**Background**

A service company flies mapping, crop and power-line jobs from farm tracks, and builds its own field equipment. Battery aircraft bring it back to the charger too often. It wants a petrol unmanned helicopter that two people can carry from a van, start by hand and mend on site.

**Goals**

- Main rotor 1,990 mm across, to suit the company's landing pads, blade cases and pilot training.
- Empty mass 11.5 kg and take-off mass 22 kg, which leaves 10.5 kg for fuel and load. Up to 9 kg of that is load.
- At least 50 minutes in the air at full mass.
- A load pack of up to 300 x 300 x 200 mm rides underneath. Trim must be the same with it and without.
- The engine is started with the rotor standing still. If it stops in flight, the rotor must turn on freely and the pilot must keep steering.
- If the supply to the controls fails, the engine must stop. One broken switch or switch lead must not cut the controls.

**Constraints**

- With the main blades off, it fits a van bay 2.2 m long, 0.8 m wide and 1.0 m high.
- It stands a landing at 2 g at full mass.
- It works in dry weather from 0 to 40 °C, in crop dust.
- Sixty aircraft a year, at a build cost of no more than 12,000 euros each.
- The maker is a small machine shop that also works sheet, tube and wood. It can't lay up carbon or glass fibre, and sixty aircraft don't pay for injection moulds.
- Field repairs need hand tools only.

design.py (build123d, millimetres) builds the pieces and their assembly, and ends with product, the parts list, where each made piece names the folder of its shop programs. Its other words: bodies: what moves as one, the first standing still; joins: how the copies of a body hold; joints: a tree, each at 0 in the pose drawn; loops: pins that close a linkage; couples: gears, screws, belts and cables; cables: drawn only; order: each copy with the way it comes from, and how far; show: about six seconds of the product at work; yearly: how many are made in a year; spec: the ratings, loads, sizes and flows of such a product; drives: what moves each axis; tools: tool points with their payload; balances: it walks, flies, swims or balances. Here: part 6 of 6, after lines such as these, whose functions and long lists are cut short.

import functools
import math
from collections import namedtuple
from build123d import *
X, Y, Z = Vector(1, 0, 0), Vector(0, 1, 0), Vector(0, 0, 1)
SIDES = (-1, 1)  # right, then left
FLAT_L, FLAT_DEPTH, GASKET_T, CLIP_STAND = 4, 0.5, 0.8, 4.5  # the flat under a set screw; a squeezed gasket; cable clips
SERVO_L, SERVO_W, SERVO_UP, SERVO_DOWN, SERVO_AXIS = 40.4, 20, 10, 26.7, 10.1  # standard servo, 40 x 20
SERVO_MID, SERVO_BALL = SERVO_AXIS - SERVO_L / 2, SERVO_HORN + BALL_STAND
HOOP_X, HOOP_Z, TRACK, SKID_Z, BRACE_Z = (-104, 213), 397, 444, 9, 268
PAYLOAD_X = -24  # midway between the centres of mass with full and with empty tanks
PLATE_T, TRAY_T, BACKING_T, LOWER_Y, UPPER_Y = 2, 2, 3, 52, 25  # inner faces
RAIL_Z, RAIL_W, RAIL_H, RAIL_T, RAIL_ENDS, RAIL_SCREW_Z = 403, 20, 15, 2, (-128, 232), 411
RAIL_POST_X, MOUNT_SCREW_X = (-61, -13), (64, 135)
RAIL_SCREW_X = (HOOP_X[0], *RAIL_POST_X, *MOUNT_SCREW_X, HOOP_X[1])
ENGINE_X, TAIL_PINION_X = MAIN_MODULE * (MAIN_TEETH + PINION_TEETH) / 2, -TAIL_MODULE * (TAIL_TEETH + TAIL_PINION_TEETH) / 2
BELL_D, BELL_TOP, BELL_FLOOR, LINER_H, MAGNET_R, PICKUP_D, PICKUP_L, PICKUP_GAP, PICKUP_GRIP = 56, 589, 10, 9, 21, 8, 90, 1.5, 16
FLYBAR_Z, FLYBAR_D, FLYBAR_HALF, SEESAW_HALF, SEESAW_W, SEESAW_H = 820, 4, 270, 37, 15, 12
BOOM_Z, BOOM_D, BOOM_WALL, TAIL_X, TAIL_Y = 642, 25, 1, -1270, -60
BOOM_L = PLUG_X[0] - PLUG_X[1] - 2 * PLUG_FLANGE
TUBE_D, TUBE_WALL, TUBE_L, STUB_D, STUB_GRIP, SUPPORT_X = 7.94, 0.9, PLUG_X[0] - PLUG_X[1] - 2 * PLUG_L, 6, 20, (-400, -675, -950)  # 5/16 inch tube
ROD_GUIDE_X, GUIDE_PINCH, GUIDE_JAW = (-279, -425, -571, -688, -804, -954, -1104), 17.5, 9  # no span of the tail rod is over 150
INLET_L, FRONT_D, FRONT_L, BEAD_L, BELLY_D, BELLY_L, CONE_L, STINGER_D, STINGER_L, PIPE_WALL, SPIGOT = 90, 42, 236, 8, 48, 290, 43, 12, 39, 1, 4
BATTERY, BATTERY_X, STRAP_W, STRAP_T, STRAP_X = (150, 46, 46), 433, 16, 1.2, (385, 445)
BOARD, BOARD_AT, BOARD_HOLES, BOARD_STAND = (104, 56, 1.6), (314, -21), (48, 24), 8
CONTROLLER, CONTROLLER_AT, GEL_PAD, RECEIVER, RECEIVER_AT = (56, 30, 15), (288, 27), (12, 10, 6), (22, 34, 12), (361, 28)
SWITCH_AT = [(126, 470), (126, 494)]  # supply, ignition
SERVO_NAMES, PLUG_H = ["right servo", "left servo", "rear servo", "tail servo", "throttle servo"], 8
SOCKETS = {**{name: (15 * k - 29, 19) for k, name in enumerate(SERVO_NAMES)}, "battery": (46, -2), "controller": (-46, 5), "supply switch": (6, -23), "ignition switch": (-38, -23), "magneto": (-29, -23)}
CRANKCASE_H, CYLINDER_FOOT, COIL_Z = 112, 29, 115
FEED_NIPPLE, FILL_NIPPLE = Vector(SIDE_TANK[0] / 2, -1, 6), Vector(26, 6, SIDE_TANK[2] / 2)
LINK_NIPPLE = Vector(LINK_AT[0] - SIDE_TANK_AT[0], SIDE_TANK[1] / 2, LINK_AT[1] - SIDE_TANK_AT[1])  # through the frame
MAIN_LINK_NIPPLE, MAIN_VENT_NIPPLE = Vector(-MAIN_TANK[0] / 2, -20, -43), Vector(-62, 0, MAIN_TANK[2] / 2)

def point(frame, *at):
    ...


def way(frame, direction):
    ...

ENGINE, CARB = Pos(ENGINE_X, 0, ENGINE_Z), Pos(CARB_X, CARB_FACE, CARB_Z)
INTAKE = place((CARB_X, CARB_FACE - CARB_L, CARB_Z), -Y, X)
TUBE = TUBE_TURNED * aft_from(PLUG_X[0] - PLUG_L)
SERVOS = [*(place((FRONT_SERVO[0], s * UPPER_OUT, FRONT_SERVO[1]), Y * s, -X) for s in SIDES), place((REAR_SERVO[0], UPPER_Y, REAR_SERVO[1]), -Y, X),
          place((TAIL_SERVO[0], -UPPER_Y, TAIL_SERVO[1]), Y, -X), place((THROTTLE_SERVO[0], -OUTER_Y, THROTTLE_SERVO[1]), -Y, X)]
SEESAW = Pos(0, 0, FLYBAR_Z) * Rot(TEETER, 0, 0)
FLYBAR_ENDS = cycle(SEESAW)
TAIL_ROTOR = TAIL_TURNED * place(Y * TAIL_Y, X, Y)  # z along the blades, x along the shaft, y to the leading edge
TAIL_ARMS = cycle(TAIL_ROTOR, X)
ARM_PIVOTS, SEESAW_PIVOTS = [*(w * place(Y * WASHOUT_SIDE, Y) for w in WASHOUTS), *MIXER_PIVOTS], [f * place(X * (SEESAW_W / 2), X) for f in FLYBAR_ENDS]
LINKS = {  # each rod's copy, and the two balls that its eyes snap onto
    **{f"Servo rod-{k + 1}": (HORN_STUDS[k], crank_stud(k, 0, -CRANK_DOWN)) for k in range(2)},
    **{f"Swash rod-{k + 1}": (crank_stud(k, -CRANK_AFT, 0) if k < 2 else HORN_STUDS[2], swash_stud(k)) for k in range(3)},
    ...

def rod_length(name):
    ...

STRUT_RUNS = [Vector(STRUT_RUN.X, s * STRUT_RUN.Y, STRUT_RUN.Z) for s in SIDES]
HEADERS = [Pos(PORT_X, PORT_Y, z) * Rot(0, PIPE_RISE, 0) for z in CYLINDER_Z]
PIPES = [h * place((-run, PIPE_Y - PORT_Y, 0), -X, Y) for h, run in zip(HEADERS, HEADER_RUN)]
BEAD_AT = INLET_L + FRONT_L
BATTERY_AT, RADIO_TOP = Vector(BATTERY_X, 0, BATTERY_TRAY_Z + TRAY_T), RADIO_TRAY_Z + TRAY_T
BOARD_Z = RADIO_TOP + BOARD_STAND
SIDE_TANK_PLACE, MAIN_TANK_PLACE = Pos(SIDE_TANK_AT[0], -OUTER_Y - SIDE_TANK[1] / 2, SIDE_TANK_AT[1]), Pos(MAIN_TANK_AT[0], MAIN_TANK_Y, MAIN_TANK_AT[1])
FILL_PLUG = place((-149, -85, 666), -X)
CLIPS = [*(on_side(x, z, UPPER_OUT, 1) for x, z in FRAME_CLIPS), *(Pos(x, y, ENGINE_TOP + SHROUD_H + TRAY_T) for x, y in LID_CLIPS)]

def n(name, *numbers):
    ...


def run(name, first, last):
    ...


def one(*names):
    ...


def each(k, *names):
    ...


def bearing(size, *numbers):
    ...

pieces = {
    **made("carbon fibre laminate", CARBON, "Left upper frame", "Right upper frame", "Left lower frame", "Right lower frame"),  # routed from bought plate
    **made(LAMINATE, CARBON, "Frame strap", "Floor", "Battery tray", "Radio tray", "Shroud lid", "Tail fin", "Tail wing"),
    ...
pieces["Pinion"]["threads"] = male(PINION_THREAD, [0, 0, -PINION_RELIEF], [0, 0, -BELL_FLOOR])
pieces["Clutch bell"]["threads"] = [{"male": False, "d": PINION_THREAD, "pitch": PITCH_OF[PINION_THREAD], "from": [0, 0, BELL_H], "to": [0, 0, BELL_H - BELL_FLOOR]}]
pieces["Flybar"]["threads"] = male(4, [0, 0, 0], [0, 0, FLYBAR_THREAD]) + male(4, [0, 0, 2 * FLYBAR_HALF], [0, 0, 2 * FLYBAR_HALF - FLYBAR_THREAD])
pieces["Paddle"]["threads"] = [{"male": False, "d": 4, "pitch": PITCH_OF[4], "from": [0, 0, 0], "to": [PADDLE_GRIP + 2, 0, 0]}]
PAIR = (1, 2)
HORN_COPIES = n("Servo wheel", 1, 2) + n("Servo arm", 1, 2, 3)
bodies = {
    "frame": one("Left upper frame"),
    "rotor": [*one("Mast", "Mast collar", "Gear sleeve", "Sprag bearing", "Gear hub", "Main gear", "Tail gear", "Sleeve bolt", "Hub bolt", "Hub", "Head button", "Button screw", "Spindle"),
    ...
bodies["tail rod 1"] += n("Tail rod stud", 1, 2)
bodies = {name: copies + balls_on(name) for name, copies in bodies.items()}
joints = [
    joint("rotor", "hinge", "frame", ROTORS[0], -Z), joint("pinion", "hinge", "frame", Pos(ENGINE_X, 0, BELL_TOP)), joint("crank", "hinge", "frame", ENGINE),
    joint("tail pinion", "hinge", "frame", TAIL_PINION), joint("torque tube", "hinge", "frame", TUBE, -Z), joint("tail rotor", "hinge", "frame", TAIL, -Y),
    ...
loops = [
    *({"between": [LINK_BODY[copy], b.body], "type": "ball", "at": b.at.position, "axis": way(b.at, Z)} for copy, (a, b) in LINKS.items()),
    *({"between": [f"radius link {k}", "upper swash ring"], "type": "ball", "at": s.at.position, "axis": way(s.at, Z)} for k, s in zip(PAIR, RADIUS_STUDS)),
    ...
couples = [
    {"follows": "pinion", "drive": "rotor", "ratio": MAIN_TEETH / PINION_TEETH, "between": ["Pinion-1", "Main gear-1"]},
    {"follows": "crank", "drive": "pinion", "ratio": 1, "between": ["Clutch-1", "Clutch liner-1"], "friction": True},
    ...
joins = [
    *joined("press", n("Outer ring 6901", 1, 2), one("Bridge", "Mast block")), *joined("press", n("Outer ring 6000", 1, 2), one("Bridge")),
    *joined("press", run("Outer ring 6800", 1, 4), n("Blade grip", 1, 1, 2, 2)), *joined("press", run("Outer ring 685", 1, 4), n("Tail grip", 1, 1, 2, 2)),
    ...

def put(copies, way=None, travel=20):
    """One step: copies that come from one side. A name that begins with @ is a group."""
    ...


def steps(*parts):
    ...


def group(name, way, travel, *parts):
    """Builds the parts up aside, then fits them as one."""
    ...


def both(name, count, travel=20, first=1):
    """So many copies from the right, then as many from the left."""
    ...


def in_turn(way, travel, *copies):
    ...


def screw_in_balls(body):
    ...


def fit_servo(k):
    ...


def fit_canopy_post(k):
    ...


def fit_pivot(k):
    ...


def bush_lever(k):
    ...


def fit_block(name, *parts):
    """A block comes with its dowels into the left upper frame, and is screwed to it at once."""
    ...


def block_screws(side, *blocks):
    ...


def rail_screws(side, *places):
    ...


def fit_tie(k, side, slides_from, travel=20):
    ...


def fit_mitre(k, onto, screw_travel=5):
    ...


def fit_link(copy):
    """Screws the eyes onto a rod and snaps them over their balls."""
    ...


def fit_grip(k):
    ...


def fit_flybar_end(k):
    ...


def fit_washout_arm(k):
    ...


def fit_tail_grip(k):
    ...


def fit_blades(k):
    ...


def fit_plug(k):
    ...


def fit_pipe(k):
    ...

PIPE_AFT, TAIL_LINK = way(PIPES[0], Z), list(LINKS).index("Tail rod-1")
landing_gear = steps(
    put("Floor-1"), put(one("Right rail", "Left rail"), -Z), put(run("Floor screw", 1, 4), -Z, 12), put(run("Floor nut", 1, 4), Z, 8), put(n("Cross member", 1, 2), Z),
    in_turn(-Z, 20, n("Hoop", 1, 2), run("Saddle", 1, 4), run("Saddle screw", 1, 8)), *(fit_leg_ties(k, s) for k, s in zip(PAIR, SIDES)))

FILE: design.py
# Each part is screwed to the left frame as it comes, and the right frame closes them in
lower_chassis = steps(
    group("left lower frame", Z, 30, put("Left lower frame-1"), fit_canopy_post(4)), rail_screws(1, *HOOP_X),
    *(put(f"Long post-{k}", Z) + rail_screws(1, x) for k, x in zip(PAIR, RAIL_POST_X)),
    group("engine", Z, 200, put(one("Crankcase", "Cylinders", "Magneto", "Crankshaft")), put("Engine mount-1", -Z, 25), put(run("Engine bolt", 1, 4), -Z, 22),
          put("Shroud-1", Z, 60), put(run("Shroud screw", 1, 3), Z, 10), put("Cowl-1", -X, 100), put(n("Cowl screw", 1, 2), -X, 12),
          in_turn(Z, 30, "Fan hub-1", "Fan-1", run("Fan screw", 1, 4), "Shroud lid-1", run("Lid screw", 1, 4), n("Cable clip", 4, 5)),
          group("clutch", Z, 10, put("Clutch-1"), put(bearing(686, 9), Z, 8)), put(n("Clutch screw", 1, 2), Z, 14)), rail_screws(1, *MOUNT_SCREW_X),
    *(put(f"Long post-{k + 2}", -Y) + put(f"Post screw-{k}", Y, 12) for k in PAIR), put(n("Switch", 1, 2), -Y), put(n("Switch nut", 1, 2), Y), put("Main tank-1", -Y, 110), put(run("Main tank screw", 1, 3), Y, 12),
    group("battery tray", -Y, 110, put("Battery tray-1"), put(n("Tray bar", 1, 2), -Z), put(run("Tray screw", 1, 4), Z, 10), put("Battery-1", Z), [{"put": n("Battery strap", 1, 2), "in_place": "threaded"}]),
    put(n("Bar screw", 5, 6), Y, 12),
    group("radio tray", -Y, 110, put("Radio tray-1"), put(n("Tray bar", 3, 4), -Z), in_turn(Z, 20, run("Tray screw", 5, 8), run("Board spacer", 1, 4), "Power board-1", run("Board screw", 1, 4)),
          put(run("Board nut", 1, 4), -Z, 8), in_turn(Z, 20, run("Gel pad", 1, 4), "Flight controller-1", "Receiver-1")),
    put(n("Bar screw", 7, 8), Y, 12),
    [{"group": "right lower frame", "steps": steps(
        put("Right lower frame-1"), fit_canopy_post(2), fit_servo(5), put(one("Side tank", "Tank cap", "Tank grommet"), -Y), put(n("Side tank screw", 1, 2), Y, 10),
        in_turn(-Y, 12, "Frame strap-1", n("Strap screw", 2, 3)), put(n("Strap nut", 1, 2), Y, 8))},
     {"put": ["@right lower frame"], "path": [Z * RAIL_H, Y * -40]}],
    rail_screws(-1, *RAIL_SCREW_X), put([*run("Bar screw", 1, 4), "Post screw-3", "Strap screw-1", *n("Duct screw", 1, 2)], -Y, 15), fit_tie(9, -1, -Z), fit_tie(10, -1, X), fit_tie(11, -1, X))

upper_frames = steps(
    put("Left upper frame-1"), put(run("Cable clip", 1, 3), Y), fit_canopy_post(3), fit_servo(2), fit_servo(3),
    fit_block("bridge", put("Bridge-1"), put(bearing(6901, 1), -Z, 8), in_turn(Z, 45, bearing(6000, 1), "Pinion spacer-1", bearing(6000, 2)), in_turn(Z, 85, "Speed pickup-1", "Pickup nut-1")),
    fit_block("mast block", put("Mast block-1"), put(bearing(6901, 2), Z, 8)),
    fit_block("mitre case", put("Mitre case-1"), put(bearing(686, 1), Z, 35), put("Tail pinion-1", -Z, 40), put("Mitre spacer-1", Z, 35), fit_mitre(1, Z, 12), put("Grease plug-1", X, 8), put("Mitre shim-1", Z, 8),
              group("tail pinion block", Z, 10, put("Tail pinion block-1"), put(bearing(686, 2), -Z, 8)), put(n("Mitre case screw", 1, 2), Z, 16)),
    put(n("Boom clamp", 1, 2), -Y), block_screws(1, "boom clamps"), put("Short post-5", -Y),
    group("bellcrank 2", Y, 10, put("Bellcrank-2"), bush_lever(2), screw_in_balls("bellcrank 2")), fit_pivot(2),
    group("right upper frame", -Y, 60, put("Right upper frame-1"), fit_canopy_post(1), fit_servo(1), fit_servo(4)), block_screws(-1, "bridge", "mast block", "mitre case", "boom clamps"),
    group("bellcrank 1", -Y, 10, put("Bellcrank-1"), bush_lever(1), screw_in_balls("bellcrank 1")), fit_pivot(1))

main_drive = steps(
    group("gears", -Z, 90, put("Gear sleeve-1"), put("Tail gear-1", -Z, 50), put(run("Tail gear screw", 1, 6), -Z, 10),
          group("main gear", -Z, 35, put("Gear hub-1"), put("Sprag bearing-1", -Z, 20), put("Main gear-1", -Z, 25), put(run("Main gear screw", 1, 6), -Z, 14))),
    put("Mast-1", Z, 145), put("Sleeve bolt-1", -Y, 28), put("Mast nut-1", Y, 10), put("Mast collar-1", Z, 100), put("Collar screw-1", -X, 7), put("Collar screw-2", X, 7),
    group("pinion", -Z, 110, put("Clutch bell-1"), put("Clutch liner-1", -Z, 12), put(n("Magnet", 1, 2), Z, 5), put("Pinion-1", Z, 20)), in_turn(Z, 10, "Pinion washer-1", "Pinion screw-1"),
    put("Swash guide-1", Z, 25), *(block_screws(s, "guide") for s in SIDES))

# The pinion's pilot slides into its bearing in the clutch before the ties fix the upper frames to the lower ones
upper_chassis = steps(
    group("upper chassis", Z, 90, upper_frames, main_drive),
    *(put(f"Short post-{k}", end, travel) + fit_tie(k + 4, 1, end, travel) + fit_tie(k, -1, end, travel) for k, end, travel in ((2, -X, 125), (1, -X, 65), (3, X, 65), (4, X, 20))),
    put("Starter-1", -Z), put(n("Starter screw", 1, 2), -Z, 14),
    in_turn(-Y, 30, "Intake gasket-1", one("Carburettor", "Throttle lever")), screw_in_balls("throttle"), in_turn(-Y, 48, "Intake flange-1", n("Carburettor screw", 1, 2), "Trumpet-1"), fit_link("Throttle rod-1"))

tail = steps(
    group("boom", -X, 80, put("Boom-1"), put("Pipe hanger-1", X, 540), put("Hanger screw-1", -Y, 18), put("Pipe stay-1", Y), put("Stay screw-1", -Y, 18),
          *(put(f"Rod guide-{k}", X, -ROD_GUIDE_X[k - 1] - 60) for k in (3, 2, 1)), *(put(f"Rod guide-{k}", -X, ROD_GUIDE_X[k - 1] - TAIL_X) for k in (4, 5)),
          put("Strut clamp-1", -X, 380), *(put(f"Rod guide-{k}", -X, ROD_GUIDE_X[k - 1] - TAIL_X) for k in (6, 7)), put(run("Guide screw", 1, 7), Y, 22),
          group("torque tube", -X, BOOM_L, put("Torque tube-1"), *(group(f"tube support {k}", -X, x - TAIL_X, put(bearing(688, k)), put(f"Tube support-{k}", -X, 10)) for k, x in enumerate(SUPPORT_X, 1)),
                put("Tube stub-1", X, 25), put("Tube stub-2", -X, 25), put(n("Stub pin", 1, 2), way(TUBE, X), 10)), fit_plug(1), fit_plug(2)),
    [{"put": one("Boom key screw"), "path": [Z * -100, X * -100]}], put(n("Boom clamp screw", 1, 2), -Y, 16), put("Tail socket-1", -X, 55), put("Socket key screw-1", Z, 12),
    group("tail cheek 1", -Y, 10, put("Tail cheek-1"), put(bearing(686, 7), Y, 8)), put(run("Cheek screw", 1, 4), -Y, 14),
    group("tail shaft", Y, 95, put("Tail shaft-1"), fit_mitre(4, Y), put("Mitre shim-4", Y, 10), put("Shaft spacer-1", -Y, 80)),
    group("tail cheek 2", Y, 10, put("Tail cheek-2"), put(bearing(686, 8), -Y, 8)), in_turn(Y, 16, "Tail fin-1", run("Fin screw", 1, 4)),
    group("tail slider", -Y, 45, put("Slider sleeve-1"), group("slider ring", -Y, 20, put("Slider ring-1"), put(bearing(688, 4), -Y, 8)), put("Pitch yoke-1", -Y, 15)),
    group("tail hub", -Y, 16, put("Tail hub-1"), fit_tail_grip(1), fit_tail_grip(2)), put("Tail hub screw-1", way(TAIL_ROTOR, Y), 8),
    *(in_turn(way(TAIL_ARMS[k - 1], Z), 9, f"Tail link-{k}", n("Link pin", 2 * k - 1, 2 * k)) for k in PAIR),
    in_turn(-Z, 16, "Bellcrank bracket-1", one("Bracket key screw", "Bracket screw")),
    group("tail rod", -X, rod_length("Tail rod"), put("Tail rod-1"), put("Tail rod stud-1", X, 10), put("Tail rod stud-2", -X, 10)),
    group("tail bellcrank", -Z, 16, put("Tail bellcrank-1"), bush_lever(5), screw_in_balls("tail bellcrank")), fit_pivot(5),
    put(f"Link eye-{2 * TAIL_LINK + 1}", X, 9), put(f"Link eye-{2 * TAIL_LINK + 2}", -X, 9), put("Long post-5", -X),
    *(group(f"strut {k}", Y * s, 20, put(f"Strut-{k}"), put(f"Strut end-{2 * k - 1}", -STRUT_RUNS[k - 1]), put(f"Strut end-{2 * k}", STRUT_RUNS[k - 1])) + put(f"Strut screw-{k}", Y * s, 16) for k, s in zip(PAIR, SIDES)),
    put("Strut bolt-1", -Y, 33), put("Strut nut-1", Y, 10), in_turn(Z, 10, "Tail wing-1", n("Wing screw", 1, 2)))

rotor_head = steps(
    group("swashplate", Z, 80, put("Upper swash ring-1"), put(one("Swash ball", "Swash race"), Z, 12), screw_in_balls("upper swash ring"),
          group("lower swash ring", -Z, 12, put("Lower swash ring-1"), in_turn(-Z, 10, bearing(6805, 1), run("Retaining washer", 1, 3), run("Retaining screw", 1, 3)),
                put("Swash pin-1", X, 8), screw_in_balls("lower swash ring")), put("Swash circlip-1", -Z, 5)),
    group("washout", Z, 65, put("Washout base-1"), put("Washout bush-1", Z, 14), fit_washout_arm(1), fit_washout_arm(2)),
    group("head", Z, 45, put("Hub-1"), put(n("Washout pin", 1, 2), -Z, 10),
          group("seesaw", way(SEESAW, -Y), 60, put("Seesaw-1"), *(put(bearing(684, k), way(FLYBAR_ENDS[k - 1], Y), 6) for k in PAIR)),
          *(in_turn(way(SEESAW_PIVOTS[k - 1], Z), 13, f"Seesaw spacer-{k}", bearing("F683", k + 8), f"Pivot shim-{k + 8}", f"Pivot screw-{k + 4}") for k in PAIR), screw_in_balls("seesaw"),
          put("Flybar-1", way(SEESAW, -Y), FLYBAR_HALF + SEESAW_HALF + 5), fit_flybar_end(1), fit_flybar_end(2), screw_in_balls("flybar"),
          put("Spindle-1", X, 130), fit_grip(1), fit_grip(2), in_turn(Z, 20, "Head button-1", "Button screw-1")),
    put("Hub bolt-1", -Y, 33), put("Mast nut-2", Y, 10), *(fit_link(copy) for copy in LINKS if copy not in ("Tail rod-1", "Throttle rod-1")))

exhausts = steps(
    *(group(f"header {k}", (0, 5, 2 - k), 40, put(name), in_turn(-Y, 8, *each(k, "Header flange", "Exhaust gasket"))) + put(n("Header screw", 2 * k - 1, 2 * k), Y, 12) for k, name in zip(PAIR, one("Lower header", "Upper header"))),
    fit_pipe(1), fit_pipe(2), put(one("Bobbin stud", "Bobbin", "Bobbin nut"), Y, 12), put("Pipe band-1", PIPE_AFT, 330), put("Lower band screw-1", -Y, 12), put("Upper band screw-1", Y, 18), put("Fill plug-1", -X, 10))

covers = steps(
    group("canopy", X, 480, put("Right canopy-1"), put("Right screen-1", Y, 100), group("left canopy", Y, 20, put("Left canopy-1"), put("Left screen-1", -Y, 100))),
    both("Grommet", 2, 10), both("Canopy washer", 2), both("Canopy screw", 2), fit_blades(1), fit_blades(2))

order = steps(landing_gear, lower_chassis, upper_chassis, tail, rotor_head, exhausts, covers)


# The leads are also tied to the posts that they pass, and the hoses clipped on their nipples; ties and hose clips are left out
def cable(d, finish, leaves, enters, *points):
    points = [Vector(p) for p in points]
    ways = [leaves, *((b - a).normalized() + (c - b).normalized() for a, b, c in zip(points, points[1:], points[2:])), enters]
    return {"d": d, "finish": finish, "through": [["frame", p, w.normalized()] for p, w in zip(points, ways)]}


def into(socket, shift=(0, 0), rise=16):
    """The last two points of a lead that comes down into a plug on the board."""
    x, y = (a + b + c for a, b, c in zip(BOARD_AT, SOCKETS[socket], shift))
    return (x, y, BOARD_Z + BOARD[2] + PLUG_H + rise), (x, y, BOARD_Z + BOARD[2] + PLUG_H)


def through(*clips):
    return [point(clip, x, 0, CLIP_STAND) for clip in clips for x in (-6, 6)]


def servo_lead(k, end, *between):
    """It leaves the foot of the case, at the output's end (1) or the other (-1)."""
    return cable(3, SHEATH, way(SERVOS[k], X * end), -Z, point(SERVOS[k], SERVO_MID + end * SERVO_L / 2, 0, 5 - SERVO_DOWN), *between, *into(SERVO_NAMES[k]))


SHEATH, RED, HOSE = "black rubber", "red rubber", "#dcd24a rubber"
BATTERY_TOP, CONTROLLER_MID = BATTERY_AT.Z + BATTERY[2], RADIO_TOP + GEL_PAD[2] + CONTROLLER[2] / 2
COIL_AT = point(ENGINE, 52, 0, COIL_Z)

cables = [
    *(cable(4, finish, Z, -Z, (368, -10 + dy, BATTERY_TOP), (382, -18 + dy, 548), (381, -23 + dy, 590), *into("battery", (0, dy), 20)) for finish, dy in ((RED, -3.6), (SHEATH, 3.6))),
    servo_lead(0, -1, (185, -6, 646), (250, -6, 612)), servo_lead(1, -1, (185, 6, 648), (262, 2, 620)),
    servo_lead(2, 1, (-37, 46, 674), (-28, 37, 656), *through(*CLIPS[:2]), (95, 33, 640), (116, 32.5, 636), *through(CLIPS[2]), (200, 35, 628), (285, 12, 616)),
    servo_lead(3, -1, (-62, -40, 588), (-30, -28, 579), *through(*CLIPS[3:]), (120, -45, 581), (205, -40, 592), (300, -14, 608)),
    servo_lead(4, 1, (270, -35, 498), (320, -38, 503), (364, -38, 522), (380, -38, 552), (378, -36, 594), (356, -12, 608)),
    cable(5, SHEATH, Z, -Z, (*CONTROLLER_AT, CONTROLLER_MID + CONTROLLER[2] / 2), (284, 20, 596), (272, -4, 602), *into("controller")),
    cable(3, SHEATH, -X, -X, (RECEIVER_AT[0] - RECEIVER[0] / 2, RECEIVER_AT[1], RADIO_TOP + 9), (CONTROLLER_AT[0] + CONTROLLER[0] / 2, CONTROLLER_AT[1], RADIO_TOP + 11)),
    cable(3.5, SHEATH, X, Y, (RECEIVER_AT[0] + RECEIVER[0] / 2, RECEIVER_AT[1], RADIO_TOP + 6), (386, 32, 546), (372, 36, 520), (342, 36, 480), (336, 26, 432), (318, 18, 414), (262, 26, 414), (237, 40, 410), (235, 58, 399), (238, 100, 400)),  # the aerial
    cable(2.5, SHEATH, Z, X, (ENGINE_X + MAGNET_R, 0, BELL_TOP + PICKUP_GAP + PICKUP_L), (108, 0, 698), (165, 0, 684), (204, 15, 620), (232, 22, 576), (CONTROLLER_AT[0] - CONTROLLER[0] / 2, 22, CONTROLLER_MID)),
    *(cable(3, SHEATH, -Y, -Z, (x, LOWER_Y - 15, z), (x + 8, 29, z + 10), (139, y, 532), (152, y + 2, 550), (205, y, 552), (236, y - 22, 574), (258, y - 52, 592), *into(name))
      for (x, z), y, name in zip(SWITCH_AT, (38, 32), ("supply switch", "ignition switch"))),
    cable(3, RED, X, -Z, COIL_AT - Y * 8, (136, -5, 516), (133, 2, 440), (130, -12, 402), (100, -41, 393), (50, -43, 398), (40, -42, 388), (102, -43, 386), (160, -34, 388), (180, -33, 420), (186, -36, 480), (206, -38, 542),
          (240, -42, 580), *into("magneto", (-1.3, 0))),
    cable(2, SHEATH, X, -Z, COIL_AT + Y * 8, (136, 9, 516), (131, 9, 430), (133, -2, 385), (130, -10, 352), (145, -10, 341), (158, -10, 354), (164, -22, 388), (182, -29, 420), (188, -31, 480), (208, -33, 542),
          (242, -37, 582), *into("magneto", (1.3, 0))),
    # The carburettor draws on the sealed side tank, and that on the main tank, which alone has a vent. Both are filled through the plugged hose, until the vent runs over.
    cable(5, HOSE, X, Y, point(SIDE_TANK_PLACE, *(FEED_NIPPLE + X * 10)), (-35, -85, 482), (0, -85, 471), (33, -85, 452), (49, -85, 416), (46, -85, 393), (37, -87, 384), (29, -91, 402), (38, -94, 436), (60, -97, 452),
          (90, -96, 464), (97, -86, 479), point(CARB, 34, -23, 2)),
    cable(5, HOSE, Z, -X, point(SIDE_TANK_PLACE, *(FILL_NIPPLE + Z * 10)), (-95, -80, 575), (-103, -83, 618), (-119, -84, 651), FILL_PLUG.position),
    cable(5, SHEATH, Z, -Z, point(MAIN_TANK_PLACE, *(MAIN_VENT_NIPPLE + Z * 10)), (169, 13, 574), (152, 15, 584), (139, 18, 566), (138, 19, 500), (134, 19, 425), (134, 19, 392)),  # the vent
    cable(5, SHEATH, Y, X, point(SIDE_TANK_PLACE, *(LINK_NIPPLE + Y * 10)), (-92, -31, 494), (-78, -40, 452), (-56, -47, 425), (-30, -47, 421), (88, -47, 421), (113, -40, 425), (121, -17, 434),
          point(MAIN_TANK_PLACE, *(MAIN_LINK_NIPPLE - X * 10))),  # outside the cowl
]

product = {
    "name": "Petrol unmanned utility helicopter",
    "yearly": 60,
    "pieces": pieces, "bodies": bodies, "joins": joins, "joints": joints, "loops": loops, "couples": couples, "order": order,
    "drives": [{"joint": "rotor", "by": ["Crankcase-1", "Crankshaft-1"], "rated": 23, "peak": 25, "speed": 8100},  # 3.46 N m x 7.29; 1,350 rpm
               *({"joint": name, "by": [f"Servo-{k + 1}", horn], "rated": 1.1, "peak": 3.2, "speed": 460} for k, (name, horn) in enumerate(zip(SERVO_NAMES, HORN_COPIES)))],
    "tools": [{"on": "Brace-1", "at": [PAYLOAD_X, 0, BRACE_Z], "payload_kg": 10.5}],  # 9 kg of load, which both braces share, and 1.5 kg of fuel
    "balances": True,
    # Servo rail: 7.4 V from the pack through a red and a black lead of 4 mm2, the board's 30 A fuse and two MOSFETs side by side. They conduct unless the supply switch is closed, so a
    #   broken switch, lead or plug leaves the supply on. Five servos draw 1 A each in flight and 4 A at stall; each has its driver and potentiometer inside, its own 6.3 A fuse, and
    #   its own three-core lead of 0.75 mm2 to a keyed, latching plug for 10 A.
    # Logic rail: 5 V, 0.5 A, from the board's step-down converter, which works down to 5.5 V and rides out a dip on its own capacitor. An eight-core lead takes it to the flight
    #   controller, which sends back five servo signals and the run signal. The controller feeds the receiver and the Hall pickup through a three-core lead each.
    # Ignition: the magneto feeds itself. Its red and black leads go to the board, where the ignition switch or the relay's resting contact shorts them and stops the engine; the relay
    #   holds open only while the supply is on and the controller gives the run signal. The fan sits on the crank, and there is no brake.
    "cables": cables,
    "show": [{"move": {"throttle servo": 36, "rotor": 50}, "seconds": 1},
             {"move": {"rotor": 160, "right servo": 42, "left servo": -42, "rear servo": 40}, "seconds": 1, "steady": True},
             {"move": {"rotor": 270, "right servo": 9, "left servo": -9, "rear servo": 9, "tail servo": 16}, "seconds": 1, "steady": True},
             {"move": {"rotor": 380, "right servo": 20, "left servo": 20, "rear servo": 0, "tail servo": -16, "seesaw": -12}, "seconds": 1, "steady": True},
             {"move": {"rotor": 490, "right servo": -20, "left servo": -20, "rear servo": 0, "tail servo": 0, "seesaw": 0}, "seconds": 1, "steady": True},
             {"move": {"rotor": 540, "right servo": 0, "left servo": 0, "rear servo": 0, "throttle servo": -36}, "seconds": 1}],
    "spec": {"grams": 11500, "volts": 7.4,
             "loads": [{"joint": "rotor", "newton_metres": 25}, *({"on": brace, "newtons": 105, "way": -Z} for brace in n("Brace", 1, 2))],  # the payload in a landing at 2 g
             "flows": [{"of": "air", "in": point(INTAKE, 0, 0, 30), "out": point(CARB, 0, -2, 0), "bore": 15},
                       *({"of": "exhaust", "in": point(header, 0, 3, 0), "out": point(pipe, 0, 0, BEAD_AT + BEAD_L + BELLY_L + CONE_L + STINGER_L - 3), "bore": 9} for header, pipe in zip(HEADERS, PIPES))]},
}
